We sell single axes to people who build packaging and handling machines, and they keep asking for our own 1 kW AC servo motor. Count on 20,000 a year. It's a mid-priced product: nobody buys it for being cheapest, but it can't be built like an instrument. It has to run on the 200 V drive we already supply: 4.8 N m rated at 5.6 A and 2000 rpm, 14.4 N m peak at 17 A, 3000 rpm top speed. It must turn smoothly at low speed. No brake.

It has to drop into existing machines. That means the 130 mm square flange: pilot 110 h7 and 6 mm high, four 9 mm holes on a 145 mm circle, with the M8 screws put in from the motor's side. The shaft is 22 h6, 55 mm out from the flange face, with an 8 x 7 x 41 key and an M8 thread in the end. Customers keep their cables, so fit MIL-DTL-5015 shell 20 sockets, insert 20-4 for power and 20-29 for feedback, both on the same side. Feedback is incremental, 2500 lines with index and commutation signals, RS-422, 5 V and at most 200 mA. Stay within 210 mm behind the flange face, 125 mm from the shaft's centre to the top of the sockets, and 8.5 kg.

Belts will pull on the shaft with 490 N at the middle of its free length, plus 196 N along it either way. Bearings should last 20,000 hours at rated speed without regreasing. Machines get hosed down, so IP65, in rooms up to 40 °C and with no fan. We're an ordinary motor works with machining, press, winding and assembly shops, and the usual outside suppliers for metal, plastics, rubber, electronics and finishing.

**Design reasoning**

The flange, shaft and plugs are given, so my freedom lies behind the flange: 210 mm of length and a 130 mm square. The current fixes the winding. 4.8 N m at 5.6 A is 0.857 N m/A, which means 0.857/√3 × 104.7 = 52 V between lines at 1000 rpm and 155 V at 3000. A 200 V drive can follow that, with about 45 V left for the winding's own drop.

**Torque in a short core**

I choose surface magnets with eight poles and twelve slots, one coil round each tooth. The alternative is a distributed winding whose coils span a pole. At a mean slot radius of 43 mm, each of those coils must cross 2π × 43/8 = 34 mm past its neighbours at both ends. A tooth coil only crosses a 10 mm tooth, and its end stands 11.2 mm off the core. That length is better spent on the encoder.

The core is 64 mm in the bore and 55 mm long, of 110 sheets. One die stamps both sheets, the 54 mm rotor sheet from the slug of the stator's bore. A strip of their own would cost the rotor sheets 54 × 54 × 55 mm of steel, or about 1.2 kg a motor. Rated torque asks for 4.8/(2π × 0.032² × 0.055) = 13.6 kPa of shear in the air gap, and peak torque for three times that. The phase's peak voltage constant is 0.857 × √2/3 = 0.404 V s. With 164 turns a coil, the four coils of a phase in parallel, and factors of 0.866 for the coils' pitch and 0.966 for the magnets' offset below, each pole must give 0.404/(4 × 164 × 0.866 × 0.966) = 0.74 mWb, or 0.53 T on average over the pole. NdFeB magnets 4 mm thick in the middle, with 1 mm from crown to bore, give about 1.22/(1 + 1.05/4) = 0.97 T at the pole's centre, which covers that average for a magnet that thins toward its edges. A 0.3 mm glass band takes part of that 1 mm and leaves 0.7 mm of air.

Each 0.63 mm wire carries 5.6/4 = 1.4 A, or 4.5 A/mm². I estimate 0.36 ohm a phase when cold, and 46 W of copper loss when hot.

Twelve slots and eight poles cog 24 times a turn, every 15 degrees. I split the magnets into two rings and offset them by 7.5 degrees, so the main cogging of one ring opposes that of the other. At 3000 rpm a 13 g magnet pulls outward with about 0.013 × 0.028 × 314² = 36 N, or 0.07 MPa on its bond. The band is a second hold.

**Shaft and bearings**

The diameters climb from the given end: 22 for the coupling, 24 for the seal's track, 25 for the front bearing. That makes it a 6205, with a 6204 at the rear, 115.5 mm away between centres. The belt pull acts 39 mm ahead of the front bearing's centre, so the front carries 490 × 154.5/115.5 = 655 N and the rear 165 N. The bending moment of 19 N m gives about 12.5 MPa in the 25 mm journal and its grinding relief; the keyway's end and the circlip groove see about 11. In C45 that is light: even a notch factor of 5 makes it 63 MPa, against about 250 in fatigue, and peak torque adds 7 MPa of shear. Between the bearings the shaft would bow by less than 0.005 mm even if it were 25 mm throughout, nothing against the air gap.

The front bearing locates the rotor both ways, by shoulders, a circlip and a screwed retainer. The rear one slides in its bore under a wave washer of 90 N, because an aluminium frame outgrows a steel shaft. With 196 + 90 N of thrust the front bearing's equivalent load is about 0.90 kN. At a 14 kN rating that is (14/0.90)³ = 3,760 million turns, or 31,000 hours at 2000 rpm.

**A body that lets the screws past**

The M8 screws come from behind, so the body's four corners must be cut away over its whole length. A die-cast body would need draft: one degree over 113 mm takes 2 mm a side, from walls that are mostly 2 to 5 mm. An extrusion in 6063-T6 has the same section throughout, corner reliefs and hollow lobes included, and is then sawn, bored, drilled, tapped and milled through for the leads. The end brackets have hubs, ribs and bosses, which suit die casting in A380 at 20,000 a year. Four M5 x 130 tie bolts clamp the three together. They run outside the O-rings, so their holes need no sealing.

The stator is shrunk in at 150 °C with 0.09 mm of interference. Aluminium outgrows steel by 120 × 11e-6 = 0.0013 mm per kelvin, so the grip is gone after 68 K if both warm together. Between two gripping lands I therefore leave a band 30 mm long and 0.12 mm deep for epoxy that cures in the hot housing. At peak torque the bond carries only 14.4/0.06 = 240 N. A set screw in a notch of the core clocks it.

**Sockets and leads**

Screwed straight on the body, the power socket's solder cups would reach 13 mm in, to 51.5 mm from the axis. The connection board that joins the coils extends to 58 mm. So the socket stands on a cast pedestal. Its three phase leads end in a plug that drops through a grommet and is pushed into a header on that board from the open rear end. The earth lead has its own screw on bare metal. The feedback socket sits on a tower of the encoder cap, and its harness has a loop long enough to plug in with the cap off.

**A disc that must not feel the motor**

A kit encoder, with its disc straight on the motor shaft, is shorter and cheaper. But the encoder sits about 144 mm behind the locating shoulder. If shaft and frame warm by 60 K, they part by 144 × 11e-6 × 60 = 0.095 mm, more than the ±0.07 mm that I allow on the disc's gap of 0.4 mm to the detector array. So the encoder gets its own pair of 6801 bearings and a hub clamped on the shaft by one M4 screw. A thin leaf spring holds its base against turning and gives way to growth and run-out. The price is bench work: a graded shim sets the disc's height, and the detector board is aligned by its signals.

**Keeping water out**

O-rings of 1.5 mm cord lie in 1.15 mm glands at both brackets, a squeeze of 23%, and under both sockets. Flat gaskets under cap and pedestal go from 1.0 to 0.8 mm, where metal meets metal and also carries the earth. A two-lip seal runs on a ground track at 3.8 m/s at top speed. Thread lock seals the holes of the pedestal's screws and the set screw, which break through the body.

**Putting it together**

The front bearing and its retainer go in before any magnet is near. The rotor is pressed in and the circlip fitted through the seal's bore. The wound stator, already in its housing, is lowered over the rotor on a guide; then come the rear bracket, tie bolts and shaft seal. The encoder follows these. Direct current locks the rotor, the hub is turned to the commutation edge and clamped, and slots in the leaf trim the rest. For service, three M3 screws free the cap and expose the encoder; the motor bearings need the motor taken apart.

**Against the brief**

- Flange (130 mm, four 9 mm holes on 145), pilot (110 h7 × 6), key (8 × 7 × 41), end thread (M8), sockets (20-4, 20-29) and screw access: met. A 13 mm screw head clears the body by 1.3 mm. The contacts' wiring is still to be checked against the customers' cables. Shaft, 22 h6 and 55 mm: met. The seal track's shoulder lies 5 mm from the flange face, inside the pilot, so a hub can go the 49 mm to the pilot's face. At 9 mm the shoulder would stop it 3 mm short. Both lips of the seal run on the shorter track.
- 189 mm behind the flange face and 112 mm to the socket's top, against 210 and 125: met.
- Mass: 7.4 kg by a sum of the pieces, under 8.5; to be weighed.
- Rated torque and 3000 rpm: supported by the figures above with cool magnets, to be tested. Peak: 17 A gives 14.6 N m if the iron stays linear, a thin margin, which the magnets lose in 11 K of warming at 0.11% per kelvin; rated torque at 5.6 A falls too. Magnets or turns must be set for the hot motor by a field calculation, then tested.
- Smooth running: to be tested.
- Shaft loads: met in the shaft and bearings by the figures above; the front bracket and retainer are to be tested. Bearing life: met by load at 31,000 hours in the front bearing, against 20,000; the encoder's pair has 15 N of preload, which as thrust counts as about 33 N of bearing load, and could take about 130; the grease's life is to be tested.
- Feedback: missed as yet. 2500 lines, index and commutation tracks are on the disc, but the model doesn't have the detector array or the RS-422 drivers. They have to be chosen, and their circuit worked out within 200 mA. Six pairs at 2 V, the least that RS-422 allows into 100 ohms, take 6 × 20 = 120 mA and the emitter 20, which leaves 60 for the rest; at 3 V nothing is left. The signals are then to be tested.
- IP65, and continuous rating at 40 °C without a fan: to be tested.
- Cost: not costed. Shimming and aligning 20,000 encoders a year by hand may be too much like instrument work; its time must be worked out.

The weak spots are my own trades. There is no temperature sensor in the winding, so the drive must estimate its heat; whether the buyer's can must be asked, or a thermistor added. The slot liners are polyester film and probably set the winding's temperature limit before the class F wire does; above about 130 °C they must become aramid paper. The bearing retainer's nip is 0.2 mm but may fall to 0.03 at the tolerances' worst; its hold on the bearing there has to be worked out.

design.py (build123d, millimetres) builds the pieces and their assembly, and ends with product, the parts list, where each made piece names the folder of its shop programs. Its other words: bodies: what moves as one, the first standing still; joins: how the copies of a body hold; joints: a tree, each at 0 in the pose drawn; cables: drawn only; order: each copy with the way it comes from, and how far; show: about six seconds of the product at work; stands: false if it is held, hung or bolted down; mounted: what a wall, door or bench holds; yearly: how many are made in a year; spec: the ratings, loads, sizes and flows of such a product; drives: what moves each axis; tools: tool points with their payload; tolerances: datums, sizes and fits that matter, by piece. Part 1 of 3:

FILE: design.py
"""AC servo motor, 1 kW, 130 mm flange: 12 slots, 8 poles, optical encoder, no brake.

Pieces on the shaft line are built about their own Z, which lies along the product's x; their Y points up.
"""

import functools
import math

from build123d import *


# ---------------------------------------------------------------- frame section and mounting face
FRAME, BODY = 130, 129  # across the flange, and across the housing
AXIS_Z, HALF = FRAME / 2, BODY / 2
FACE_W = 87  # flat between two corner reliefs
RELIEF_R, EDGE_R = 6, 1.5
GROOVE_W, GROOVE_DEPTH, GROOVE_R = 4, 2.2, 0.5
GROOVE_FIRST, GROOVE_PITCH, GROOVES = 23.5, 5.5, 3
FLANGE_T, FLANGE_CORNERS_D, FLANGE_BLEND = 12, 165, 4
PILOT_D, PILOT_H = 110, 6  # 130 servo flange: pilot 110 h7
MOUNT_D, MOUNT_PCD = 9, 145  # four M8 bolts
SPOT_D, SPOT_DEPTH = 16.5, 0.2  # spot face for an ISO 7089 M8 washer
TIE_AT = (-37, 57)  # first of four tie bolts, in a pinwheel
TIE_M, TIE_LENGTH, TIE_THREAD = 5, 130, 12
STOCK = 0.5  # on the machined faces of the die castings
PITCH = {2: 0.4, 3: 0.5, 4: 0.7, 5: 0.8, 8: 1.25}
TAP_DRILL = {2: 1.6, 3: 2.5, 4: 3.3, 5: 4.2, 8: 6.8}
CLEAR = {3: 3.4, 4: 4.5, 5: 5.5}
BOARD_HOLE = {2: 2.4, 3: 3.2}  # the detector board has room to be aligned
STANDING, HANGING = (Align.CENTER, Align.CENTER, Align.MIN), (Align.CENTER, Align.CENTER, Align.MAX)

# ---------------------------------------------------------------- stations along the shaft, from the flange face
HOUSING_X, HOUSING_L = 18, 113
REAR_X = HOUSING_X + HOUSING_L
CORE_X, SHEET, SHEETS = 37, 0.5, 110
CORE_L = SHEET * SHEETS
CORE_END = CORE_X + CORE_L
POWER_X, SIGNAL_X = 109, 169
GASKET_T, GASKET_GAP = 1, 0.8  # flat gaskets, free and squeezed; cap and pedestal seat on metal at that gap

# ---------------------------------------------------------------- housing
EXTRUDED_BORE, TIE_VOID, LOBE_WALL = 118, 6, 2.2
REGISTER, STATOR_SEAT, SHOULDER_L = 122, 120, 5
SEAT_RELIEF = (1.5, 0.3)  # at the stator's shoulder
BOND_BAND, BOND_DEPTH = (12.5, 42.5), 0.12  # recess for epoxy between the seat's two lands, from the shoulder
REGISTER_PLAY, SPIGOT_L, SPIGOT_BORE = 0.04, 5.5, 116
CORD, GLAND_W, GLAND_DEPTH, GLAND_AT = 1.5, 2.15, 1.15, 1.5  # O-ring and its groove
WINDOW, WINDOW_X = (21, 11), 115  # the power plug passes through it and its grommet
GROMMET_WALL, GROMMET_LIP = 1.2, 1.5
EARTH_X, EARTH_SCREW, LUG_ANGLE = 98.3, 6, 52
LUG_T, LUG_L, LUG_BARREL = 0.8, 12, (3.9, 5, 2.1)  # DIN 46234 4-2.5; barrel across, long and high
LOCK_X, LOCK_M, LOCK_L = 72, 4, 6  # set screw that clocks the stator, under the label
DOWEL_AT, DOWEL_D, DOWEL_L, DOWEL_IN, DOWEL_CLEAR = (-29.5, 58), 3, 8, 4, 3.4
LABEL, LABEL_X, LABEL_T = (26, 40), 75, 0.2

# ---------------------------------------------------------------- bearings and seal
FRONT_BEARING, FRONT_BEARING_X = (25, 52, 15, 33.6), 4  # 6205: bore, outside, width, inner ring
REAR_BEARING, REAR_BEARING_X = (20, 47, 14, 28.6), 120  # 6204
ENCODER_BEARING = (12, 21, 5, 14.9)  # 6801
SEAL, SEAL_SEAT_X = (24, 40, 7), 1.5  # DIN 3760, form AS
CLIP_GROOVE, CLIP_GROOVE_W, CLIP_T = 23.9, 1.3, 1.2  # DIN 471, 25 mm
WAVE, WAVE_GAP = (39.5, 46.5, 0.5), 2.5

# ---------------------------------------------------------------- front bracket
FRONT_PARTING = 9
FRONT_HUB_D, FRONT_WEB, FRONT_WALL = 61, 4.5, 3.2
RECESS_R, RECESS_FROM, RECESS_RIM, RECESS_DEPTH = 60.3, 11, 2.6, (8, 14)  # cores out the flange's corners; under the ear, under the body
MOUNT_BOSS_D, TIE_BOSS_D, PILOT_GROOVE = 15, 8.6, (23, 29, 2.5)
SEAL_SHOULDER_D, BEARING_RELIEF_D = 35, 44
RETAINER_X = FRONT_BEARING_X + FRONT_BEARING[2]
RETAINER_T, RETAINER_W, RETAINER_R, RETAINER_PCD = 2, 65, 7, 72
RETAINER_NIP = 0.2  # the bearing stands proud of its hub, by 0.03 at the least
RETAINER_M, RETAINER_SCREW, RETAINER_THREAD = 4, 8, 8
RIB_T, RIB_TOP, BOSS_D, ROOT_R = 3, 11, 8, 0.6

# ---------------------------------------------------------------- rear bracket
REAR_T, PAD_TOP, TIE_SEAT = 10, 12.5, 7
TIE_POCKET = (28.5, 50)  # its two walls, from the axis
REAR_FLOOR, REAR_HUB_D, LOBE_FROM = 6.5, 55, 17
CAP_REGISTER, CAP_REGISTER_WALL, CAP_REGISTER_TOP = 66.4, 3, 16.5
SHAFT_WAY_D = 17

# ---------------------------------------------------------------- encoder cap
CAP_X = REAR_X + PAD_TOP + GASKET_GAP
CAP_L, CAP_D, CAP_END_R = 44.5, 74, 2
CAP_FLANGE_D, CAP_FLANGE_T, CAP_COLLAR_D, CAP_COLLAR_TOP = 95, 4.5, 78, 9.5
CAP_MOUTH_D, CAP_WALL = 67, 3
TOWER_W, TOWER_TOP = 41, 51  # boss under the encoder connector
TOWER_ROOM, TOWER_SLOT = (34, 41), (20, 47.5)  # width and top of its two hollows
CAP_GASKET_W, CAP_REBATE = 3.3, (74.6, 44)  # the gasket's band, and the circle and width of its rebate
FLUTES, FLUTE_STEP, FLUTE_R, FLUTE_DEPTH = 21, 360 / 27, 2, 1.2
CAP_SCREW_R, CAP_SCREW_ANGLES, CAP_SCREW, CAP_THREAD = 43, (32, 148, 270), 12, 7

# ---------------------------------------------------------------- connectors: MIL-DTL-5015 box receptacle MS3102, shell 20
SHELL_FLANGE, SHELL_FLANGE_T, SHELL_HOLES = 38.1, 3, 29.4
SHELL_D, SHELL_TOP, SHELL_PITCH = 31.5, 21.5, 25.4 / 18  # 1 1/4-18 UNEF-2A
SHELL_BORE, SHELL_TAIL_D, SHELL_TAIL = 27, 28.6, 8  # rear barrel 1.125 inch
INSERT_D, INSERT_TOP, CUP_L, SHELL_WAY = 24, 7, 5, 29.6
SHELL_RING, SHELL_GLAND_D = 30, 33.2  # O-ring in a counterbore, so that the flange seats on bare metal
TOOTHED_WASHER = (3.2, 6, 0.4)  # DIN 6797
POWER_PINS = {"A": (4, 4), "B": (4, -4), "C": (-4, -4), "D": (-4, 4)}  # insert 20-4: U, V, W, earth
SIGNAL_RINGS = (("ABCDEFGHJKLM", 9), ("NPRST", 4.2))  # insert 20-29
PEDESTAL_W, PEDESTAL_H, PEDESTAL_R, PEDESTAL_WALL = 39.5, 25, 2.5, 3
PEDESTAL_SIDE, PEDESTAL_PAD = 4, (16, 1.2)  # wall at the foot; four bare pads stop the squeeze and earth the pedestal
PEDESTAL_SCREW, SHELL_SCREW, SHELL_THREAD = 35, 10, 7.5
POWER_CONTACT, SIGNAL_CONTACT, CONTACT_TOP = (2.4, 3.8), (1.6, 2.4), 18.5  # pin and solder cup of sizes 12 and 16

# ---------------------------------------------------------------- shaft
SHAFT_D, SHAFT_OUT = 22, 55
KEY, KEYWAY_END, KEYWAY_DEPTH = (8, 7, 41), 45, 4  # DIN 6885, form A
KEY_X, KEYWAY_W = KEYWAY_END - SHAFT_OUT - KEY[2] / 2, KEY[0] - 0.03  # keyway P9
END_M, END_THREAD, END_MOUTH = 8, 16, 0.6  # end thread
TRACK_FROM, TRACK_TO = -5, 1  # its shoulder lies inside the pilot, so a hub can go to the pilot's face
COLLAR_D, CORE_SEAT_D, NECK_D, TAIL_D, STUB_D, STUB_L = 31, 28.06, 26, 16, 7.99, 12  # the core's seat is 28 u6
CORE_KEYWAY, CORE_KEYWAY_FLOOR = 4.1, 13.1  # takes the rotor sheets' tabs; its floor from the axis
JOURNAL_GRIP = 0.01  # a light press fit, close to k5
STUB_THREAD, STUB_MOUTH = 8.5, 0.4
UNDERCUT_W, UNDERCUT_DEPTH, LEAD_IN = 2, 0.25, 0.4

# ---------------------------------------------------------------- stator
SLOTS = 12
STATOR_D, STATOR_BORE = 120.09, 64  # shrunk in at 150 C, and bonded at that heat
TOOTH_W, SHOE_BACK, TOOTH_ROOT, SLOT_MOUTH, SLOT_R = 10, 34, 52, 3, 0.5
PEG_AT, PEG_D, PEG_L, PEGS, PEG_GRIP = 55, 3, 3, 3, 0.08
NOTCH_W, NOTCH_DEPTH = 4.2, 1.6
LINER_T, LINER_PROUD, LINER_LIP = 0.25, 2.5, 3  # 2.75 of creepage over its ends
WEDGE_T, WEDGE_WEB, WEDGE_L, WEDGE_PLAY = 0.8, (1.3, 0.8), 64, 0.3  # roof, and web at root and tip; 4 of creepage between roof and liner
SADDLE_H, SADDLE_R = 4, 1.5
INNER_WALL, OUTER_WALL = (1.5, 14, 8), (2, 11.5)  # thick, wide and high; thick and high
PILLAR_H = 13
PIN_AT, PIN_D, PIN_L, PIN_IN, POST_D, POST_H = (PEG_AT, 6), 1.2, 10, 4, 3.6, 10
PIN_GRIP, WIRE_D = 0.1, 0.68
COIL_FROM, COIL_TO = SHOE_BACK + LINER_T + WEDGE_T, TOOTH_ROOT - 0.35
COIL_BUILD, COIL_FLARE = 3.1, 14  # thickness at the shoe, and the angle at which it grows outward
STAR_BOARD, STAR_BOARD_X, BOARD_T = (72, 116), CORE_END + PILLAR_H, 1.6
LEAD_D, PHASE_PITCH, PHASE_R, PHASE_ANGLE = 2.2, 5.7, 44, 15  # the power header lies on the board, its mouth along the circle
PHASE_HEADER, PHASE_PLUG = (18.4, 15, 8.6), (16.4, 18.5, 6.2)  # wide, long, high
PHASE_TAILS, PHASE_PLUG_IN, PHASE_CONTACT = -5.5, 10.5, (1.1, 2.8, 6.5)  # square pin, its socket, and how far they engage

# ---------------------------------------------------------------- rotor
POLES, SKEW = 8, 7.5
ROTOR_BORE, ROTOR_D, ROTOR_RIB = 28, 54, (1.2, 0.8)
ROTOR_TAB = (4, 0.8)  # half the skew off a pole: the rear half of the core is turned over
MAGNET_T, MAGNET_CROWN_R, MAGNET_W, MAGNET_L = 4, 13.5, 19.4, 27  # 0.5 shorter than its half of the core
BAND_T = 0.3
RING_BORE, RING_D, RING_T, RING_HOLES, RING_HOLE_D, RING_PCD = 28, 58, 3, 12, 4, 46

# ---------------------------------------------------------------- encoder, from its base's front face
LEAF_T, LEAF_RING, LEAF_FRAME_D, LEAF_EAR_R, LEAF_SCREW_R = 0.3, (21, 34), 59.4, 29, 14
LEAF_BEAM, LEAF_SLIT, LEAF_POST = (26, 0.8), 1, 5  # two crossed pairs of beams: 90 N/mm across, 700 N m/rad in turning
LEAF_BEAM_AT, LEAF_EAR = (23.7, 18), (65, 18)  # inner edges of the two pairs; the ears' circle and width
LEAF_SCREW, LEAF_THREAD, LEAF_TRIM = 6, 6.5, 10  # the slots trim the commutation angle by 10 degrees each way
ENCODER_X = REAR_X + CAP_REGISTER_TOP + LEAF_T
BASE_D, BASE_H, BASE_T, BASE_BOSS_D, BASE_LIP = 47, 12, 5, 35, (18.5, 1)
HUB_SHOULDER_D, HUB_FLANGE_D, HUB_SPIGOT_D, HUB_BORE, HUB_L, HUB_SCREW = 14.5, 19, 10.96, 8, 20.5, 16  # hub and screw end under the main board's top
HUB_NECK, HUB_HEX = (9.4, 17), (8, 3.5)  # a thin hollow socket through the board's hole turns the disc to the magnets, and holds it while the screw is tightened
HUB_COVER = 12.5  # a square of self-adhesive film over that hole keeps the harness off the hub and dust off the disc
BOND_GAP, SHIM = 0.02, (18.5, 20.9, 0.5)  # the shim parts the outer rings; 15 N on the front inner ring preloads the pair while its bond cures
HUB_JOURNAL_L = BASE_LIP[1] + 2 * ENCODER_BEARING[2] + SHIM[2]  # the pair ends under the base's face with the thickest shim too
DISC, DISC_Z, TRACK_R = (11, 33.2, 1), 14.3, 14.5  # the shim's grade sets the chrome side 0
DUST_D, DUST_SKIRT, DUST_TOP, DUST_BOSS_D = 50.4, 1.5, 24, 6
DUST_SCREW_R, DUST_SCREW_ANGLES, DUST_SCREW = 20.5, (90, 190, 350), 18
EMITTER_CAN, EMITTER_FLANGE = (4.7, 4.6), (5.4, 0.4)  # TO-46
EMITTER_SEAT, EMITTER_BOSS, EMITTER_ARM_T = 22.8, (8.2, 5.5), 1.6
SENSOR_BOARD, SENSOR_BOARD_T, SENSOR_BOARD_SPAN = (20, 46), 1, (203, 337)
SENSOR_SCREW_R, SENSOR_SCREW_ANGLES, SENSOR_SCREW = 19.3, (214, 326), 5
HEADER_R, HEADER_ANGLE, HEADER_PITCH = 19.4, 298, 1.27
HEADER_NETS = ["GND", "GND", "U", "+5V", "V", "B", "W", "A", "Z", "LED"]
HEADER_SOCKET_H, HEADER_IN, HEADER_PIN, HEADER_STRIP_H = 4.4, 3, 0.4, 2  # the main board plugs on, and comes off to reach the detector
MAIN_BOARD = (10.5, 50)
SOCKET_AT, SOCKET_WAYS, SOCKET_PITCH, SOCKET_H, PLUG_TOP = (0, -9), 15, 1.25, 4.1, 7.3  # JST GH


# ================================================================ helpers
def polar(r, angle):
    return r * math.cos(math.radians(angle)), r * math.sin(math.radians(angle))


def turned(points, angle):
    """Points (x, y[, radius]) turned about the origin."""
    c, s = polar(1, angle)
    return [(p[0] * c - p[1] * s, p[0] * s + p[1] * c, *p[2:]) for p in points]


def around(points, count):
    return [p for k in range(count) for p in turned(points, k * 360 / count)]


def slope(length, angle):
    return length * math.tan(math.radians(angle))


def outline(points, plane=Plane.XY):
    """A face from corners (x, y) or (x, y, radius)."""
    with BuildSketch(plane) as sketch:
        with BuildLine():
            FilletPolyline(*[p[:2] for p in points], radius=[p[2] if len(p) > 2 else 0 for p in points], close=True)
        make_face()
    face = sketch.sketch.face()
    return face if face.normal_at().dot(plane.z_dir) > 0 else -face


def section(points):
    """A half section (radius, z[, corner radius]), to revolve about Z."""
    return outline(points, Plane.XZ)


def level(z):
    return Plane.XY.offset(z)


def drafted(sketch, height, angle):
    """A level sketch raised by height, with walls that lean in by angle."""
    neutral = Plane((0, 0, sketch.face().center().Z), z_dir=(0, 0, math.copysign(1, height)))
    with BuildPart() as block:
        extrude(sketch.face(), abs(height), dir=neutral.z_dir)
        draft(block.faces().filter_by(Plane.XY, reverse=True), neutral, angle)
    return block.part


def rim(part, z):
    """The outer edges of the flat faces at that height."""
    return [e for f in part.faces().filter_by(Plane.XY) if abs(f.center().Z - z) < 1e-4 for e in f.outer_wire().edges()]


def cone(d, start, end, draft):
    """A drafted pin or boss, d across at its start."""
    return section([(0, start), (d / 2, start), (d / 2 - slope(abs(end - start), draft), end), (0, end)])


def rib(inner, outer, root, top):
    """A radial rib along X."""
    half = RIB_T / 2 + slope(abs(top - root), 2)
    return drafted(outline([(inner, -half), (outer, -half), (outer, half), (inner, half)], level(root)), top - root, 2)


def drill_depth(size, thread):
    return thread + 3 * PITCH[size]


def tapped(size, thread, through=None, mouth=0.2):
    """A countersunk, tapped hole from z = 0 downward; blind unless a depth is given to drill through."""
    r, core, deep = size / 2, TAP_DRILL[size] / 2, through or drill_depth(size, thread)
    below = [(core, -thread), (core, -deep), (0, -deep - slope(core, 20))] if deep > thread else [(0, -thread)]
    with BuildPart() as hole:
        revolve(section([(0, 0), (r + mouth, 0), (r, -mouth), (r, -thread), *below]), Axis.Z)
    return hole.part


def annulus(inner, outer, z=0):
    with BuildSketch(level(z)) as sketch:
        Circle(outer / 2)
        Circle(inner / 2, mode=Mode.SUBTRACT)
    return sketch.sketch


def keyhole(d, width, top, z=0):
    """The outline of the cap's seat: a circle with the connector tower on it."""
    with BuildSketch(level(z)) as sketch:
        Circle(d / 2)
        Rectangle(width, top, align=(Align.CENTER, Align.MIN))
    return sketch.sketch


TIES = around([TIE_AT], 4)
MOUNTS = around([polar(MOUNT_PCD / 2, 45)], 4)
RETAINER_SCREWS = around([polar(RETAINER_PCD / 2, 45)], 4)
CAP_SCREWS = [polar(CAP_SCREW_R, a) for a in CAP_SCREW_ANGLES]
SHELL_SCREWS = around([(SHELL_HOLES / 2, SHELL_HOLES / 2)], 4)
LEAF_EARS = around([(LEAF_EAR_R, 0)], 2)
LEAF_SCREWS = around([(0, LEAF_SCREW_R)], 2)
DUST_SCREWS = [polar(DUST_SCREW_R, a) for a in DUST_SCREW_ANGLES]
SENSOR_SCREWS = [polar(SENSOR_SCREW_R, a) for a in SENSOR_SCREW_ANGLES]
SIGNAL_PINS = {name: polar(r, 90 - (k + 0.5) * 360 / len(names)) for names, r in SIGNAL_RINGS for k, name in enumerate(names)}
TOOTH_ANGLES = [90 + k * 360 / SLOTS for k in range(SLOTS)]
COIL_PINS = [turned([(PIN_AT[0], side * PIN_AT[1])], a)[0] for a in TOOTH_ANGLES for side in (-1, 1)]
HEADER_PINS = [(side * HEADER_PITCH / 2, (2 - row) * HEADER_PITCH) for row in range(5) for side in (-1, 1)]
EMITTER_AT, EMITTER_LEGS = (0, -TRACK_R), (-1.27, 1.27)
PHASE_WAYS = [k * PHASE_PITCH for k in (1, 0, -1)]  # U, V, W
LEAD_PADS = turned([(PHASE_R + x, PHASE_TAILS) for x in PHASE_WAYS], PHASE_ANGLE)


# ================================================================ frame
def frame_corners(grooved=False):
    """The cross-shaped section of the body."""
    w, quarter = FACE_W / 2, []
    middles = [GROOVE_FIRST + k * GROOVE_PITCH for k in range(GROOVES)] if grooved else []
    for y in sorted([-m for m in middles] + middles):
        a, b, floor = y - GROOVE_W / 2, y + GROOVE_W / 2, HALF - GROOVE_DEPTH
        quarter += [(HALF, a, GROOVE_R), (floor, a, GROOVE_R), (floor, b, GROOVE_R), (HALF, b, GROOVE_R)]
    return around([(HALF, -w, EDGE_R), *quarter, (HALF, w, EDGE_R), (w, w, RELIEF_R)], 4)


def housing_bore():
    """The bored profile, from the rear face to the front one."""
    r, seat, raw = REGISTER / 2, STATOR_SEAT / 2, EXTRUDED_BORE / 2
    shoulder, lead = CORE_X - HOUSING_X, CORE_END - HOUSING_X + 10
    return [(r + 0.5, HOUSING_L), (r, HOUSING_L - 1.4), (r, lead + 2.8), (seat, lead), (seat, shoulder), (raw, shoulder), (raw, shoulder - SHOULDER_L), (r, shoulder - SHOULDER_L - 2), (r, 1.4), (r + 0.5, 0)]


def bond_band():
    """The recess in the stator's seat, from its rear end to its front one."""
    seat, (first, last) = STATOR_SEAT / 2, [CORE_X - HOUSING_X + z for z in BOND_BAND]
    return [(seat, last + 0.3), (seat + BOND_DEPTH, last), (seat + BOND_DEPTH, first), (seat, first - 0.3)]


def window(z, grow=0):
    with BuildSketch(level(z)) as sketch:
        SlotOverall(WINDOW[0] + 2 * grow, WINDOW[1] + 2 * grow, rotation=90)
    return sketch.sketch


def lobe_pocket(first, last, top, inner, z=0, r=1.1):
    """A hollow in the upper side's corner, between x = first and last, from radius inner up to y = top."""
    with BuildSketch(level(z)) as sketch:
        with Locations((first, top)):
            Rectangle(last - first, HALF, align=(Align.MIN, Align.MAX))
        Circle(inner, mode=Mode.SUBTRACT)
        fillet(sketch.vertices(), r)
    return sketch.sketch


def housing_void():
    return lobe_pocket(GROOVE_FIRST + 2, FACE_W / 2 - LOBE_WALL, HALF - GROOVE_DEPTH - LOBE_WALL, REGISTER / 2 + LOBE_WALL)


def on_top(x, y=0, height=HALF):
    """A place on the upper side of a piece that lies along Z; its own x runs along the shaft."""
    return Plane((y, height, x), x_dir=(0, 0, 1), z_dir=(0, 1, 0))


HOUSING_TAPS = [(POWER_X + x, y, 3) for x, y in SHELL_SCREWS] + [(EARTH_X, 0, 4), (LOCK_X, 0, LOCK_M)]


def make_housing():
    with BuildPart() as housing:
        with BuildSketch():
            add(outline(frame_corners(grooved=True)))
            Circle(EXTRUDED_BORE / 2, mode=Mode.SUBTRACT)
            with Locations(TIES):
                Circle(TIE_VOID / 2, mode=Mode.SUBTRACT)
            with PolarLocations(0, 4):
                add(housing_void(), mode=Mode.SUBTRACT)
        extrude(amount=HOUSING_L)
        revolve(section([(0, HOUSING_L), *housing_bore(), (0, 0)]), Axis.Z, mode=Mode.SUBTRACT)
        extrude(annulus(EXTRUDED_BORE, STATOR_SEAT + 2 * SEAT_RELIEF[1], CORE_X - HOUSING_X), SEAT_RELIEF[0], mode=Mode.SUBTRACT)
        revolve(section(bond_band()), Axis.Z, mode=Mode.SUBTRACT)
        extrude(on_top(WINDOW_X - HOUSING_X) * window(0), -8, mode=Mode.SUBTRACT)
        for size in (3, 4):
            with Locations([on_top(x - HOUSING_X, y) for x, y, m in HOUSING_TAPS if m == size]):
                add(tapped(size, 9, through=9), mode=Mode.SUBTRACT)
        with Locations((*DOWEL_AT, HOUSING_L)):
            Hole(DOWEL_CLEAR / 2, DOWEL_L - DOWEL_IN + 1)
    return housing.part


def spigot(face, way):
    """A spigot with its O-ring groove, from the joint face to its tip; way is the direction in which it points."""
    r, root = (REGISTER - REGISTER_PLAY) / 2, REGISTER / 2 - GLAND_DEPTH
    steps = [(r, 0), (r, GLAND_AT), (root, GLAND_AT), (root, GLAND_AT + GLAND_W), (r, GLAND_AT + GLAND_W), (r, SPIGOT_L - 0.5), (r - 0.5, SPIGOT_L)]
    return [(x, face + way * z) for x, z in steps]


def front_bore():
    """Bearing seat, from the hub's face inward."""
    seat, top = FRONT_BEARING[1] / 2, RETAINER_X - RETAINER_NIP
    return [(seat + 0.5, top), (seat, top - 0.5), (seat, FRONT_BEARING_X), (BEARING_RELIEF_D / 2 - 1, FRONT_BEARING_X)]


def seal_bore():
    return [(SEAL[1] / 2 + 0.4, -PILOT_H), (SEAL[1] / 2, 1 - PILOT_H), (SEAL[1] / 2, SEAL_SEAT_X), (SEAL_SHOULDER_D / 2 - 1, SEAL_SEAT_X)]


def pilot_profile():
    return [(PILOT_D / 2 - 0.5, -PILOT_H), (PILOT_D / 2, 0.5 - PILOT_H), (PILOT_D / 2, 0)]


def flange_recess():
    """The cored hollow in one corner of the mounting face."""
    face, edge, under = -STOCK, FRAME / 2 - RECESS_RIM, FACE_W / 2 - FRONT_WALL
    with BuildPart() as recess:
        with BuildSketch(level(face), mode=Mode.PRIVATE) as mouth:
            with Locations((RECESS_FROM, RECESS_FROM)):
                Rectangle(edge - RECESS_FROM, edge - RECESS_FROM, align=(Align.MIN, Align.MIN))
            Circle(FLANGE_CORNERS_D / 2 - FRONT_WALL, mode=Mode.INTERSECT)
            Circle(RECESS_R, mode=Mode.SUBTRACT)
            fillet(mouth.vertices(), 1.4)
        add(drafted(mouth.sketch, RECESS_DEPTH[1] - face, 2))
        fillet(rim(recess, RECESS_DEPTH[1]), ROOT_R)
        add(drafted(outline([(under, under, RELIEF_R), (FRAME, under), (FRAME, FRAME), (under, FRAME)], level(RECESS_DEPTH[0])), 7, -2), mode=Mode.SUBTRACT)
        for at, d, angle in ((MOUNTS[0], MOUNT_BOSS_D, 45), (TIES[3], TIE_BOSS_D, 0)):
            with BuildSketch(level(face), mode=Mode.PRIVATE) as boss:
                with Locations(Pos(*at) * Rot(0, 0, angle) * Pos(10, 0)):
                    SlotCenterToCenter(20, d)
            add(drafted(boss.sketch, RECESS_DEPTH[1] + 1, -2), mode=Mode.SUBTRACT)
    return recess.part


@functools.cache
def front_casting():
    face, nose, joint, tip, hub_top = -STOCK, -PILOT_H - STOCK, HOUSING_X + STOCK, HOUSING_X + SPIGOT_L + STOCK, RETAINER_X + STOCK
    floor, w, rim_r, hub_r = FRONT_WEB - PILOT_H, FACE_W / 2 - 0.2, SPIGOT_BORE / 2, FRONT_HUB_D / 2
    with BuildPart() as relief:
        add(drafted(outline([(w, w, RELIEF_R), (2 * w, w), (2 * w, 2 * w), (w, 2 * w)], level(FLANGE_T)), 10, -2))
        fillet(rim(relief, FLANGE_T), EDGE_R)
    with BuildPart() as casting:
        with BuildSketch(level(FRONT_PARTING), mode=Mode.PRIVATE) as flange:
            Rectangle(FRAME, FRAME)
            Circle(FLANGE_CORNERS_D / 2, mode=Mode.INTERSECT)
            fillet(flange.vertices(), FLANGE_BLEND)
        add(drafted(flange.sketch, joint - FRONT_PARTING, 1.5))
        add(drafted(flange.sketch, face - FRONT_PARTING, 1.5))
        with PolarLocations(0, 4):
            add(relief.part, mode=Mode.SUBTRACT)
        outer = [e for e in casting.edges(Select.LAST) if min(abs(e.center().X), abs(e.center().Y)) > w - 1 and e.center().Z < joint - 0.5]
        fillet([e for e in outer if max(abs(e.center().X), abs(e.center().Y)) > HALF - 3 or math.hypot(e.center().X, e.center().Y) > FLANGE_CORNERS_D / 2 - 1], 1.2)
        fillet(rim(casting, face), 1.2)
        with PolarLocations(0, 4):
            add(flange_recess(), mode=Mode.SUBTRACT)
        revolve(cone(PILOT_D + 2 * STOCK + 0.3, face, nose, 2), Axis.Z)
        revolve(cone(REGISTER + 2 * STOCK + 0.3, joint, tip, 2), Axis.Z)
        # the hollow between hub and rim, the hub and its cored bores
        step = PILOT_D / 2 - FRONT_WALL
        revolve(section([(0, tip), (rim_r, tip), (rim_r - 0.7, FRONT_WALL, 1.5), (step, FRONT_WALL, 1), (step - 0.3, floor, 1.5), (hub_r + 0.7, floor, 2), (hub_r, hub_top), (0, hub_top)]), Axis.Z, mode=Mode.SUBTRACT)
        seat, seal, shoulder = FRONT_BEARING[1] / 2 - STOCK, SEAL[1] / 2 - STOCK, FRONT_BEARING_X + STOCK
        revolve(section([(0, hub_top), (seat + 0.2, hub_top), (seat - 0.2, shoulder, 0.6), (BEARING_RELIEF_D / 2 + 0.1, shoulder), (BEARING_RELIEF_D / 2 - 0.3, FRONT_BEARING_X - 1, 0.6),
                         (SEAL_SHOULDER_D / 2 + 0.2, FRONT_BEARING_X - 1), (SEAL_SHOULDER_D / 2, SEAL_SEAT_X - STOCK),
                         (seal - 0.2, SEAL_SEAT_X - STOCK, 1), (seal + 0.2, nose), (0, nose)]), Axis.Z, mode=Mode.SUBTRACT)
        inner, outer, depth = PILOT_GROOVE
        revolve(section([(inner, nose), (inner + 0.8, depth - PILOT_H, 1), (outer - 0.8, depth - PILOT_H, 1), (outer, nose)]), Axis.Z, mode=Mode.SUBTRACT)
        # eight ribs, four of them with a boss for a retainer screw
        with PolarLocations(0, 8):
            add(rib(hub_r - 1, rim_r + 1, floor - 0.5, RIB_TOP))
        fillet([e for e in casting.edges(Select.LAST) if e.center().Z < RIB_TOP - 0.1], ROOT_R)
        with BuildSketch(level(floor - 0.5), mode=Mode.PRIVATE) as boss:
            SlotCenterToCenter(3, BOSS_D + 1.2)
        with PolarLocations(RETAINER_PCD / 2 - 1.5, 4, 45):
            add(drafted(boss.sketch, hub_top - floor + 0.5, 2))
        with Locations([(*p, FLANGE_T / 2 - 1) for p in MOUNTS]):
            Cone(MOUNT_D / 2 - 0.7, MOUNT_D / 2 - 0.2, FLANGE_T + 3, mode=Mode.SUBTRACT)
        with Locations([(*p, face) for p in TIES]):
            Cone(TAP_DRILL[TIE_M] / 2 - 0.1, TAP_DRILL[TIE_M] / 2 - 0.6, joint - face, align=STANDING, mode=Mode.SUBTRACT)
    return casting.part


def make_front_bracket():
    far, hub_top = FRAME, RETAINER_X - RETAINER_NIP
    tip = HOUSING_X + SPIGOT_L
    with BuildPart() as bracket:
        add(front_casting())
        revolve(section([(far, HOUSING_X), *spigot(HOUSING_X, 1), (SPIGOT_BORE / 2 - 5, tip), (SPIGOT_BORE / 2 - 5, hub_top), *front_bore(), (0, FRONT_BEARING_X), (0, far), (far, far)]), Axis.Z, mode=Mode.SUBTRACT)
        revolve(section([(0, SEAL_SEAT_X), *seal_bore()[::-1], *pilot_profile(), (far, 0), (far, -far), (0, -far)]), Axis.Z, mode=Mode.SUBTRACT)
        with Locations([(*p, FLANGE_T) for p in MOUNTS]):
            Hole(MOUNT_D / 2, FLANGE_T)
        with Locations([(*p, FLANGE_T - SPOT_DEPTH) for p in MOUNTS]):
            Cylinder(SPOT_D / 2, HOUSING_X, align=STANDING, mode=Mode.SUBTRACT)
        with Locations([(*p, HOUSING_X) for p in TIES]):
            add(tapped(TIE_M, TIE_THREAD, through=HOUSING_X), mode=Mode.SUBTRACT)
        with Locations([(*p, hub_top) for p in RETAINER_SCREWS]):
            add(tapped(RETAINER_M, RETAINER_THREAD), mode=Mode.SUBTRACT)
    return bracket.part


REAR_HUB_TOP = REAR_BEARING_X - REAR_X - 1
WAVE_SEAT = REAR_BEARING_X + REAR_BEARING[2] + WAVE_GAP - REAR_X


def rear_bore():
    """Bearing seat, from the hub's face inward; the outer ring slides in it."""
    seat = REAR_BEARING[1] / 2
    return [(seat + 0.5, REAR_HUB_TOP), (seat, REAR_HUB_TOP + 0.5), (seat, WAVE_SEAT), (SHAFT_WAY_D / 2, WAVE_SEAT), (SHAFT_WAY_D / 2, REAR_T + 0.5)]


def register_profile():
    r = CAP_REGISTER / 2
    return [(r - 0.5, CAP_REGISTER_TOP), (r, CAP_REGISTER_TOP - 0.5), (r, PAD_TOP)]


@functools.cache
def rear_casting():
    joint, tip, hub_top, ring_top = -STOCK, -SPIGOT_L - STOCK, REAR_HUB_TOP - STOCK, CAP_REGISTER_TOP + STOCK
    rim_r, hub_r, ring_r = SPIGOT_BORE / 2, REAR_HUB_D / 2, CAP_REGISTER / 2
    side, foot = TIE_POCKET
    with BuildPart() as pocket:
        add(drafted(outline([(-side, foot, RELIEF_R), (-side, FRAME), (-HALF, FRAME), (-HALF, foot)], level(TIE_SEAT)), 5, -3))
        fillet(rim(pocket, TIE_SEAT), 0.8)
    with BuildPart() as casting:
        add(drafted(outline(frame_corners(), level(joint)), REAR_T - joint, 1.5))
        fillet(rim(casting, REAR_T), 1)
        with PolarLocations(0, 4):
            add(pocket.part, mode=Mode.SUBTRACT)
        add(drafted(keyhole(CAP_FLANGE_D + 0.4, TOWER_W + 0.4, TOWER_TOP + 0.2, REAR_T), PAD_TOP + STOCK - REAR_T, 4))
        fillet([e for e in casting.edges(Select.LAST) if e.is_interior], ROOT_R)
        revolve(cone(CAP_REGISTER + 2 * STOCK + 0.3, PAD_TOP, ring_top, 3), Axis.Z)
        revolve(cone(2 * (ring_r - CAP_REGISTER_WALL), ring_top, REAR_T, 4), Axis.Z, mode=Mode.SUBTRACT)
        with Locations([(*p, REAR_T) for p in LEAF_EARS]):
            Cone(BOSS_D / 2, BOSS_D / 2 - 0.4, ring_top - REAR_T, align=STANDING)
        fillet([e for e in rim(casting, REAR_T) if e.center().length < ring_r], ROOT_R)
        # the motor side: spigot, hollow, hub, ribs and the bosses under the cap screws
        revolve(cone(REGISTER + 2 * STOCK + 0.3, joint, tip, 2), Axis.Z)
        revolve(section([(0, tip), (rim_r, tip), (rim_r - 0.6, REAR_FLOOR, 2), (hub_r + 0.3, REAR_FLOOR, 2), (hub_r, joint), (0, joint)]), Axis.Z, mode=Mode.SUBTRACT)
        revolve(cone(REAR_HUB_D, joint, hub_top, 2), Axis.Z)
        seat = REAR_BEARING[1] / 2 - STOCK
        revolve(section([(0, hub_top), (seat + 0.2, hub_top), (seat - 0.4, WAVE_SEAT - STOCK, 1), (SHAFT_WAY_D / 2 - 0.3, WAVE_SEAT - STOCK), (SHAFT_WAY_D / 2 - 0.7, REAR_T), (0, REAR_T)]), Axis.Z, mode=Mode.SUBTRACT)
        for first, last in ((LOBE_FROM, FACE_W / 2 - 3), (3 - side, -LOBE_FROM)):
            with BuildPart(mode=Mode.PRIVATE) as hollow:
                add(drafted(lobe_pocket(first, last, HALF - 2.4, REGISTER / 2 + 1, joint), REAR_FLOOR - joint, 3))
                fillet(rim(hollow, REAR_FLOOR), ROOT_R)
            with PolarLocations(0, 4):
                add(hollow.part, mode=Mode.SUBTRACT)
        with PolarLocations(0, 6):
            add(rib(hub_r - 1, rim_r + 1, REAR_FLOOR + 0.5, 0))
        fillet([e for e in casting.edges(Select.LAST) if e.center().Z > 0.1], ROOT_R)
        with Locations([(*p, REAR_FLOOR + 1) for p in CAP_SCREWS]):
            Cone(BOSS_D / 2 - 0.5, BOSS_D / 2, REAR_FLOOR + 1.5, align=HANGING)
        with Locations([(*p, TIE_SEAT / 2) for p in TIES]):
            Cone(CLEAR[TIE_M] / 2 - 0.7, CLEAR[TIE_M] / 2 - 0.2, TIE_SEAT + 2, mode=Mode.SUBTRACT)
    return casting.part


def make_rear_bracket():
    far, inside = FRAME, SPIGOT_BORE / 2 - 5
    with BuildPart() as bracket:
        add(rear_casting())
        revolve(section([(far, 0), *spigot(0, -1), (inside, -SPIGOT_L), (inside, REAR_HUB_TOP), *rear_bore(), (0, REAR_T + 0.5), (0, -far), (far, -far)]), Axis.Z, mode=Mode.SUBTRACT)
        revolve(section([(0, CAP_REGISTER_TOP), *register_profile(), (far, PAD_TOP), (far, far), (0, far)]), Axis.Z, mode=Mode.SUBTRACT)
        with Locations([(*p, TIE_SEAT) for p in TIES]):
            Hole(CLEAR[TIE_M] / 2, TIE_SEAT)
        with Locations([(*p, PAD_TOP) for p in CAP_SCREWS]):
            add(tapped(3, CAP_THREAD), mode=Mode.SUBTRACT)
        with Locations([(*p, CAP_REGISTER_TOP) for p in LEAF_EARS]):
            add(tapped(3, LEAF_THREAD), mode=Mode.SUBTRACT)
        with Locations(DOWEL_AT):
            Hole(DOWEL_D / 2, DOWEL_IN)
    return bracket.part


SIGNAL_Z = SIGNAL_X - CAP_X
TOWER_BORE = TOWER_TOP - TOWER_ROOM[1] + 1


def shell_seat(depth):
    """The way for a connector's barrel with the counterbore for its O-ring, from z = 0 downward."""
    way, gland = SHELL_WAY / 2, SHELL_GLAND_D / 2
    with BuildPart() as seat:
        revolve(section([(0, 0), (gland, 0), (gland, -GLAND_DEPTH), (way, -GLAND_DEPTH), (way, -depth), (0, -depth)]), Axis.Z)
    return seat.part


@functools.cache
def cap_room():
    with BuildPart() as room:
        with BuildSketch(level(-2 * STOCK), mode=Mode.PRIVATE) as mouth:
            add(keyhole(CAP_MOUTH_D, *TOWER_ROOM))
            Rectangle(*TOWER_SLOT, align=(Align.CENTER, Align.MIN))
            fillet(mouth.vertices().filter_by(lambda v: v.Y > 1), 2.4)
        add(drafted(mouth.sketch, CAP_L - CAP_WALL + 2 * STOCK, 1.5))
        fillet(rim(room, CAP_L - CAP_WALL), 0.8)
    return room.part


@functools.cache
def cap_casting():
    seat, top = -STOCK, TOWER_TOP + STOCK
    flank, lean = CAP_D / 2, 1
    with BuildPart() as flute:
        with Locations(Pos(flank + FLUTE_R - FLUTE_DEPTH - slope(CAP_COLLAR_TOP, lean), 0, CAP_COLLAR_TOP) * Rot(0, -lean, 0)):
            Cone(FLUTE_R, FLUTE_R + 0.3, CAP_L, align=STANDING)
    with BuildPart() as casting:
        revolve(section([(0, seat), (flank, seat), (flank - slope(CAP_L - seat, lean), CAP_L, CAP_END_R), (0, CAP_L)]), Axis.Z)
        with PolarLocations(0, FLUTES, 270 - FLUTE_STEP * (FLUTES - 1) / 2, FLUTE_STEP * FLUTES):
            add(flute.part, mode=Mode.SUBTRACT)
        flange, collar = CAP_FLANGE_D / 2, CAP_COLLAR_D / 2
        revolve(section([(0, seat), (flange, seat), (flange - 0.2, CAP_FLANGE_T, 0.8), (collar + 0.2, CAP_FLANGE_T), (collar, CAP_COLLAR_TOP + 0.2, 0.8), (0, CAP_COLLAR_TOP + 0.2)]), Axis.Z)
        narrow = TOWER_W / 2 - slope(CAP_L - seat, lean)
        extrude(outline([(-TOWER_W / 2, seat), (TOWER_W / 2, seat), (narrow, CAP_L, 1), (-narrow, CAP_L, 1)], Plane.XZ), top, dir=(0, 1, 0))
        fillet([e for e in casting.edges(Select.LAST) if e.is_interior], ROOT_R)
        with BuildSketch(level(seat), mode=Mode.PRIVATE) as foot:
            Circle(flange)
            add(keyhole(*[size - 2 * STOCK for size in CAP_REBATE], FRAME), mode=Mode.SUBTRACT)
        add(drafted(foot.sketch, -GASKET_GAP, 3))
        add(cap_room(), mode=Mode.SUBTRACT)
        with Locations(on_top(SIGNAL_Z, 0, top)):
            Cone(SHELL_WAY / 2 - 1, SHELL_WAY / 2 - 0.3, 14, align=HANGING, mode=Mode.SUBTRACT)
            with Locations(SHELL_SCREWS):
                Cone(TAP_DRILL[3] / 2 - 0.25, TAP_DRILL[3] / 2, 6.5, align=HANGING, mode=Mode.SUBTRACT)
    return casting.part


def make_cap():
    with BuildPart() as cap:
        add(cap_casting())
        split(bisect_by=level(-GASKET_GAP))
        extrude(keyhole(*CAP_REBATE, FRAME), -GASKET_GAP, mode=Mode.SUBTRACT)
        split(bisect_by=on_top(0, 0, TOWER_TOP), keep=Keep.BOTTOM)
        with Locations([(*p, CAP_FLANGE_T) for p in CAP_SCREWS]):
            Hole(CLEAR[3] / 2, CAP_FLANGE_T + GASKET_GAP)
        with Locations(on_top(SIGNAL_Z, 0, TOWER_TOP)):
            add(shell_seat(TOWER_BORE), mode=Mode.SUBTRACT)
        with Locations([on_top(SIGNAL_Z + x, y, TOWER_TOP) for x, y in SHELL_SCREWS]):
            add(tapped(3, SHELL_THREAD), mode=Mode.SUBTRACT)
    return cap.part


PEDESTAL_CORNERS = around([(PEDESTAL_W / 2, PEDESTAL_W / 2, PEDESTAL_R)], 4)


def pedestal_window(wall, boss):
    """The pedestal's hollow: a square whose corners go round the four screws."""
    a, b = PEDESTAL_W / 2 - wall, SHELL_HOLES / 2 - boss
    return around([(a, b, 1.4), (b, b, a - b - 1.45), (b, a, 1.4)], 4)


@functools.cache
def pedestal_casting():
    foot, top = -GASKET_GAP - STOCK, PEDESTAL_H + STOCK
    with BuildPart() as casting:
        add(drafted(outline(PEDESTAL_CORNERS, level(foot)), top - foot, 1))
        add(drafted(outline(pedestal_window(PEDESTAL_SIDE, 3.3), level(foot)), PEDESTAL_H - PEDESTAL_WALL - foot, 2), mode=Mode.SUBTRACT)
        fillet(rim(casting, PEDESTAL_H - PEDESTAL_WALL), 0.5)
        revolve(cone(SHELL_WAY - 2 * STOCK, top, PEDESTAL_H - PEDESTAL_WALL, 4), Axis.Z, mode=Mode.SUBTRACT)
    return casting.part


def between_pads(play=0):
    """Where the gasket lies: all of the foot but its four pads."""
    along, inside = PEDESTAL_PAD[0] / 2 + play, PEDESTAL_W / 2 - PEDESTAL_PAD[1] - play / 2
    with BuildSketch() as land:
        Rectangle(2 * PEDESTAL_W, 2 * PEDESTAL_W)
        with PolarLocations(inside, 4):
            Rectangle(PEDESTAL_W, 2 * along, align=(Align.MIN, Align.CENTER), mode=Mode.SUBTRACT)
    return land.sketch


def make_pedestal():
    with BuildPart() as pedestal:
        add(pedestal_casting())
        split(bisect_by=level(-GASKET_GAP))
        extrude(between_pads(), -GASKET_GAP, mode=Mode.SUBTRACT)
        split(bisect_by=level(PEDESTAL_H), keep=Keep.BOTTOM)
        with Locations((0, 0, PEDESTAL_H)):
            add(shell_seat(PEDESTAL_WALL + 1), mode=Mode.SUBTRACT)
        with Locations([(*p, PEDESTAL_H) for p in SHELL_SCREWS]):
            Hole(CLEAR[3] / 2, PEDESTAL_H)
    return pedestal.part


GASKET_HOLE, GASKET_WINDOW = 3.2, pedestal_window(PEDESTAL_SIDE + 0.2, 4.7)


def make_pedestal_gasket():
    with BuildPart() as gasket:
        with BuildSketch():
            add(outline(PEDESTAL_CORNERS))
            add(between_pads(0.4), mode=Mode.INTERSECT)
            add(outline(GASKET_WINDOW), mode=Mode.SUBTRACT)
            with Locations(SHELL_SCREWS):
                Circle(GASKET_HOLE / 2, mode=Mode.SUBTRACT)
        extrude(amount=GASKET_T)
    return gasket.part


def make_cap_gasket():
    with BuildPart() as gasket:
        with BuildSketch():
            for band, mode in ((CAP_GASKET_W, Mode.ADD), (0, Mode.SUBTRACT)):
                for width, top in (TOWER_ROOM, TOWER_SLOT):
                    add(keyhole(CAP_MOUTH_D + 2 * band, width + 2 * band, top + band), mode=mode)
        extrude(amount=GASKET_T)
    return gasket.part


def label_corners():
    return [(x * LABEL[0] / 2, y * LABEL[1] / 2, 1.5) for x, y in ((1, 1), (-1, 1), (-1, -1), (1, -1))]


def make_label():
    with BuildPart() as label:
        extrude(outline(label_corners()), LABEL_T)
    return label.part


# ================================================================ connectors
def shell_flange(hole):
    with BuildSketch() as sketch:
        RectangleRounded(SHELL_FLANGE, SHELL_FLANGE, (SHELL_FLANGE - SHELL_HOLES) / 2)
        Circle(hole / 2, mode=Mode.SUBTRACT)
        with Locations(SHELL_SCREWS):
            Circle(GASKET_HOLE / 2, mode=Mode.SUBTRACT)
    return sketch.sketch


def make_receptacle():
    r, bore, crests = SHELL_D / 2, SHELL_BORE / 2, []
    root = r - 0.75
    for k in range(11):
        z = SHELL_FLANGE_T + 1.5 + k * SHELL_PITCH
        crests += [(root, z), (r, z + 0.45 * SHELL_PITCH), (root, z + 0.9 * SHELL_PITCH)]
    with BuildPart() as shell:
        extrude(shell_flange(INSERT_D), SHELL_FLANGE_T)
        revolve(section([(INSERT_D / 2, -SHELL_TAIL), (SHELL_TAIL_D / 2, -SHELL_TAIL), (SHELL_TAIL_D / 2, SHELL_FLANGE_T), (root, SHELL_FLANGE_T), *crests, (root, SHELL_TOP - 0.4), (root - 0.4, SHELL_TOP),
                         (bore + 0.3, SHELL_TOP), (bore, SHELL_TOP - 0.3), (bore, INSERT_TOP), (INSERT_D / 2, INSERT_TOP)]), Axis.Z)
        with Locations((0, bore - 0.4, INSERT_TOP)):
            Box(2.9, 1.8, SHELL_TOP - INSERT_TOP - 0.5, align=STANDING)  # polarising key
    return shell.part


def make_insert(pins, contact):
    with BuildPart() as insert:
        with BuildSketch(level(-SHELL_TAIL)):
            Circle(INSERT_D / 2)
            with Locations(list(pins.values())):
                Circle(contact[0] / 2, mode=Mode.SUBTRACT)
        extrude(amount=SHELL_TAIL + INSERT_TOP)
    return insert.part


def make_contact(contact):
    pin, cup = contact[0] / 2, contact[1] / 2
    with BuildPart() as part:
        revolve(section([(0, -SHELL_TAIL - CUP_L), (cup, -SHELL_TAIL - CUP_L), (cup, -SHELL_TAIL), (pin, -SHELL_TAIL), (pin, CONTACT_TOP, 0.8 * pin), (0, CONTACT_TOP)]), Axis.Z)
    return part.part


def make_grommet():
    """Its groove begins at z = 0; the inner lip lies against the housing's bore."""
    bore = Plane.YZ.shift_origin((0, 0, -HALF))
    with BuildPart() as grommet:
        extrude(window(0, GROMMET_LIP), -8)
        with BuildSketch(bore):
            Circle(REGISTER / 2)
        extrude(amount=WINDOW[1], both=True, mode=Mode.INTERSECT)
        extrude(window(0), -8)
        with BuildSketch(bore):
            Circle(REGISTER / 2 - GROMMET_LIP)
        extrude(amount=WINDOW[1], both=True, mode=Mode.SUBTRACT)
        extrude(window(0, GROMMET_LIP), GROMMET_LIP)
        extrude(window(GROMMET_LIP, -GROMMET_WALL), -10, mode=Mode.SUBTRACT)
        fillet(grommet.edges().group_by(Axis.Z)[-1], 0.8)
    return grommet.part


def phase_plug_section(y, grip=0):
    """Two cut corners key the plug."""
    half, low, high = PHASE_PLUG[0] / 2, (PHASE_HEADER[2] - PHASE_PLUG[2]) / 2 + grip, (PHASE_HEADER[2] + PHASE_PLUG[2]) / 2 - grip
    return outline([(-half + 1.5, low), (half - 1.5, low), (half, low + 1.5), (half, high, 1), (-half, high, 1), (-half, low + 1.5)], Plane.XZ.offset(-y))


PHASE_AXIS, PHASE_FLOOR = PHASE_HEADER[2] / 2, PHASE_HEADER[1] / 2 - PHASE_PLUG_IN


def make_phase_pin():
    half, tip, foot = PHASE_CONTACT[0] / 2, PHASE_FLOOR + PHASE_CONTACT[2], -BOARD_T - 1.2
    with BuildPart() as pin:
        extrude(outline([(PHASE_TAILS - half, foot), (PHASE_TAILS + half, foot), (PHASE_TAILS + half, PHASE_AXIS - half), (tip, PHASE_AXIS - half),
                         (tip, PHASE_AXIS + half), (PHASE_TAILS - half, PHASE_AXIS + half)], Plane.YZ), half, both=True)
    return pin.part


def make_phase_header():
    """It lies on z = 0, its mouth toward +Y."""
    with BuildPart() as header:
        Box(*PHASE_HEADER, align=STANDING)
        extrude(phase_plug_section(PHASE_HEADER[1] / 2, 0.02), PHASE_PLUG_IN, mode=Mode.SUBTRACT)  # it grips the plug
        with Locations([(x, 0) for x in PHASE_WAYS]):
            add(make_phase_pin(), mode=Mode.SUBTRACT)
    return header.part


def make_phase_socket():
    """The crimp contact; its lead leaves at +Y."""
    pin, barrel, engaged = PHASE_CONTACT
    with BuildPart() as socket:
        with BuildSketch(Plane.XZ.offset(-PHASE_FLOOR)):
            with Locations((0, PHASE_AXIS)):
                Circle(barrel / 2)
        extrude(amount=-PHASE_PLUG[1])
        with Locations((0, PHASE_FLOOR, PHASE_AXIS)):
            Box(pin - 0.02, engaged + 1, pin, align=(Align.CENTER, Align.MIN, Align.CENTER), mode=Mode.SUBTRACT)  # it grips the pin
    return socket.part

def make_phase_plug():
    with BuildPart() as plug:
        extrude(phase_plug_section(PHASE_FLOOR), -PHASE_PLUG[1])
        with BuildSketch(Plane.XZ.offset(-PHASE_FLOOR)):
            with Locations([(x, PHASE_AXIS) for x in PHASE_WAYS]):
                Circle(PHASE_CONTACT[1] / 2)
        extrude(amount=-PHASE_PLUG[1], mode=Mode.SUBTRACT)
    return plug.part


def make_earth_lug():
    with BuildPart() as lug:
        with BuildSketch():
            Circle(4)
            Rectangle(LUG_L, 3, align=(Align.MIN, Align.CENTER))
            Circle(2.15, mode=Mode.SUBTRACT)
        extrude(amount=LUG_T)
        with BuildSketch(Plane.YZ.offset(LUG_L)):
            with Locations((0, LUG_BARREL[2])):
                Circle(LUG_BARREL[0] / 2)
        extrude(amount=-LUG_BARREL[1])
    return lug.part


# ================================================================ shaft and rotor
def shaft_steps():
    """Diameter, end and whether it is ground, for each step from the drive end."""
    return [(SHAFT_D, TRACK_FROM, True), (SEAL[0], TRACK_TO, True), (FRONT_BEARING[0] + JOURNAL_GRIP, RETAINER_X, True), (COLLAR_D, CORE_X - RING_T, False), (CORE_SEAT_D, CORE_END + RING_T + 2, True),
            (NECK_D, REAR_BEARING_X, False), (REAR_BEARING[0] + JOURNAL_GRIP, REAR_BEARING_X + REAR_BEARING[2] + 1, True), (TAIL_D, ENCODER_X, False), (STUB_D, ENCODER_X + STUB_L, True)]


def shaft_profile(stock=0):
    """The outline from the drive end, with a lead-in at each outer corner and stock on the ground steps."""
    steps, points, start = shaft_steps(), [], -SHAFT_OUT
    for k, (d, end, ground) in enumerate(steps):
        r, lead = d / 2 + stock * ground, LEAD_IN + stock * ground
        before, after = (steps[k + way][0] if 0 <= k + way < len(steps) else 0 for way in (-1, 1))
        if 0 < d - before < 1.5:
            points.append((r, start + (d - before) / 2))
        else:
            points += [(r - lead, start), (r, start + lead)] if before < d else [(r, start)]
        points += [(r, end - lead), (r - lead, end)] if after < d else [(r, end)]
        start = end
    return points


def shaft_reliefs():
    """From, to and floor radius of the grinding reliefs at the shoulders that parts are pressed against."""
    places = ((FRONT_BEARING[0], RETAINER_X - UNDERCUT_W), (CORE_SEAT_D, CORE_X - RING_T), (REAR_BEARING[0], REAR_BEARING_X), (HUB_BORE, ENCODER_X))
    return [(x, x + UNDERCUT_W, d / 2 - UNDERCUT_DEPTH) for d, x in places]


CORE_KEYWAY_RUN = (CORE_X - 0.5, CORE_END + RING_T + 3)  # open to the rear


def make_shaft():
    end = ENCODER_X + STUB_L
    with BuildPart() as shaft:
        revolve(section([(0, -SHAFT_OUT), *shaft_profile(), (0, end)]), Axis.Z)
        for start, stop, floor in shaft_reliefs():
            extrude(annulus(2 * floor, COLLAR_D + 2, start), stop - start, mode=Mode.SUBTRACT)
        extrude(annulus(CLIP_GROOVE, COLLAR_D, FRONT_BEARING_X), -CLIP_GROOVE_W, mode=Mode.SUBTRACT)
        with BuildSketch(on_top(KEY_X, 0, SHAFT_D / 2)):
            SlotCenterToCenter(KEY[2] - KEY[0], KEYWAY_W)
        extrude(amount=-KEYWAY_DEPTH, mode=Mode.SUBTRACT)
        with BuildSketch(on_top(sum(CORE_KEYWAY_RUN) / 2, 0, CORE_KEYWAY_FLOOR)):
            SlotCenterToCenter(CORE_KEYWAY_RUN[1] - CORE_KEYWAY_RUN[0], CORE_KEYWAY)
        extrude(amount=2, mode=Mode.SUBTRACT)
        with Locations(Pos(0, 0, -SHAFT_OUT) * Rot(180, 0, 0)):
            add(tapped(END_M, END_THREAD, mouth=END_MOUTH), mode=Mode.SUBTRACT)
        with Locations((0, 0, end)):
            add(tapped(4, STUB_THREAD, mouth=STUB_MOUTH), mode=Mode.SUBTRACT)
    return shaft.part


def make_key():
    with BuildPart() as key:
        with BuildSketch():
            SlotOverall(KEY[2], KEY[0])
        extrude(amount=KEY[1])
        chamfer(rim(key, 0) + rim(key, KEY[1]), 0.3)
    return key.part


def make_rotor_lamination():
    with BuildPart() as sheet:
        with BuildSketch():
            Circle(ROTOR_D / 2)
            with PolarLocations(ROTOR_D / 2, POLES, 180 / POLES - SKEW / 2):
                RectangleRounded(2 * ROTOR_RIB[1], ROTOR_RIB[0], 0.3)
            Circle(ROTOR_BORE / 2, mode=Mode.SUBTRACT)
            with Locations((ROTOR_BORE / 2, 0)):
                RectangleRounded(2 * ROTOR_TAB[1], ROTOR_TAB[0], 0.2)
        extrude(amount=SHEET)
    return sheet.part


CROWN_AT = ROTOR_D / 2 + MAGNET_T - MAGNET_CROWN_R


def make_magnet():
    with BuildPart() as magnet:
        with BuildSketch():
            with Locations((CROWN_AT, 0)):
                Circle(MAGNET_CROWN_R)
                Rectangle(2 * MAGNET_CROWN_R, MAGNET_W, align=(Align.MIN, Align.CENTER), mode=Mode.INTERSECT)
            Circle(ROTOR_D / 2, mode=Mode.SUBTRACT)
        extrude(amount=MAGNET_L)
    return magnet.part


def make_band():
    """Glass tape drawn taut over the crowns of one ring of magnets."""
    with BuildPart() as band:
        with BuildSketch():
            for r, mode in ((MAGNET_CROWN_R + BAND_T, Mode.ADD), (MAGNET_CROWN_R, Mode.SUBTRACT)):
                add(outline(around([(CROWN_AT + r / math.cos(math.pi / POLES), 0, r)], POLES)), mode=mode)
        extrude(amount=MAGNET_L)
    return band.part


def make_balance_ring():
    bore = RING_BORE / 2
    with BuildPart() as ring:
        revolve(section([(bore + 0.3, 0), (RING_D / 2, 0), (RING_D / 2, RING_T), (bore, RING_T), (bore, 0.3)]), Axis.Z)
        with PolarLocations(RING_PCD / 2, RING_HOLES):
            Hole(RING_HOLE_D / 2, RING_T)
    return ring.part


RETAINER_CORNERS = around([(RETAINER_W / 2, RETAINER_W / 2, RETAINER_R)], 4)


def make_retainer():
    with BuildPart() as plate:
        with BuildSketch():
            add(outline(RETAINER_CORNERS))
            Circle(BEARING_RELIEF_D / 2, mode=Mode.SUBTRACT)
            with Locations(RETAINER_SCREWS):
                Circle(CLEAR[RETAINER_M] / 2, mode=Mode.SUBTRACT)
        extrude(amount=RETAINER_T)
    return plate.part


# ================================================================ stator
HALF_SLOT = 180 / SLOTS


def slot_wall(inset, lip):
    """A slot's wall from one shoe round to the other, the slot lying along X; inset moves it into the slot."""
    r, flank, shoe, root = SLOT_R - inset, TOOTH_W / 2 + inset, SHOE_BACK + inset, TOOTH_ROOT - inset
    side = turned([(shoe, TOOTH_W / 2 + lip), (shoe, flank, r), (root, flank, r)], -HALF_SLOT)
    return [*side, (root / polar(1, HALF_SLOT)[0], 0, r), *[(p[0], -p[1], *p[2:]) for p in side[::-1]]]


def slot_corners():
    c, s = polar(1, HALF_SLOT)
    inside = STATOR_BORE / 2 - 1.5
    return [(inside, -SLOT_MOUTH / 2), *slot_wall(0, (SHOE_BACK * s - SLOT_MOUTH / 2) / c - TOOTH_W / 2), (inside, SLOT_MOUTH / 2)]


def notch_corners():
    floor, out = STATOR_SEAT / 2 - NOTCH_DEPTH, STATOR_SEAT / 2 + 0.6
    return [(-NOTCH_W / 2, floor, 0.3), (NOTCH_W / 2, floor, 0.3), (NOTCH_W / 2, out), (-NOTCH_W / 2, out)]


def make_stator_lamination():
    with BuildPart() as sheet:
        with BuildSketch():
            Circle(STATOR_D / 2)
            Circle(STATOR_BORE / 2, mode=Mode.SUBTRACT)
            with PolarLocations(0, SLOTS, HALF_SLOT):
                add(outline(slot_corners()), mode=Mode.SUBTRACT)
            with PolarLocations(PEG_AT, SLOTS):
                Circle(PEG_D / 2, mode=Mode.SUBTRACT)
            add(outline(notch_corners()), mode=Mode.SUBTRACT)
        extrude(amount=SHEET)
    return sheet.part


LINER_L = CORE_L + 2 * LINER_PROUD


def make_slot_liner():
    with BuildPart() as liner:
        extrude(outline(slot_wall(0, LINER_LIP) + slot_wall(LINER_T, LINER_LIP)[::-1]), LINER_L)
    return liner.part
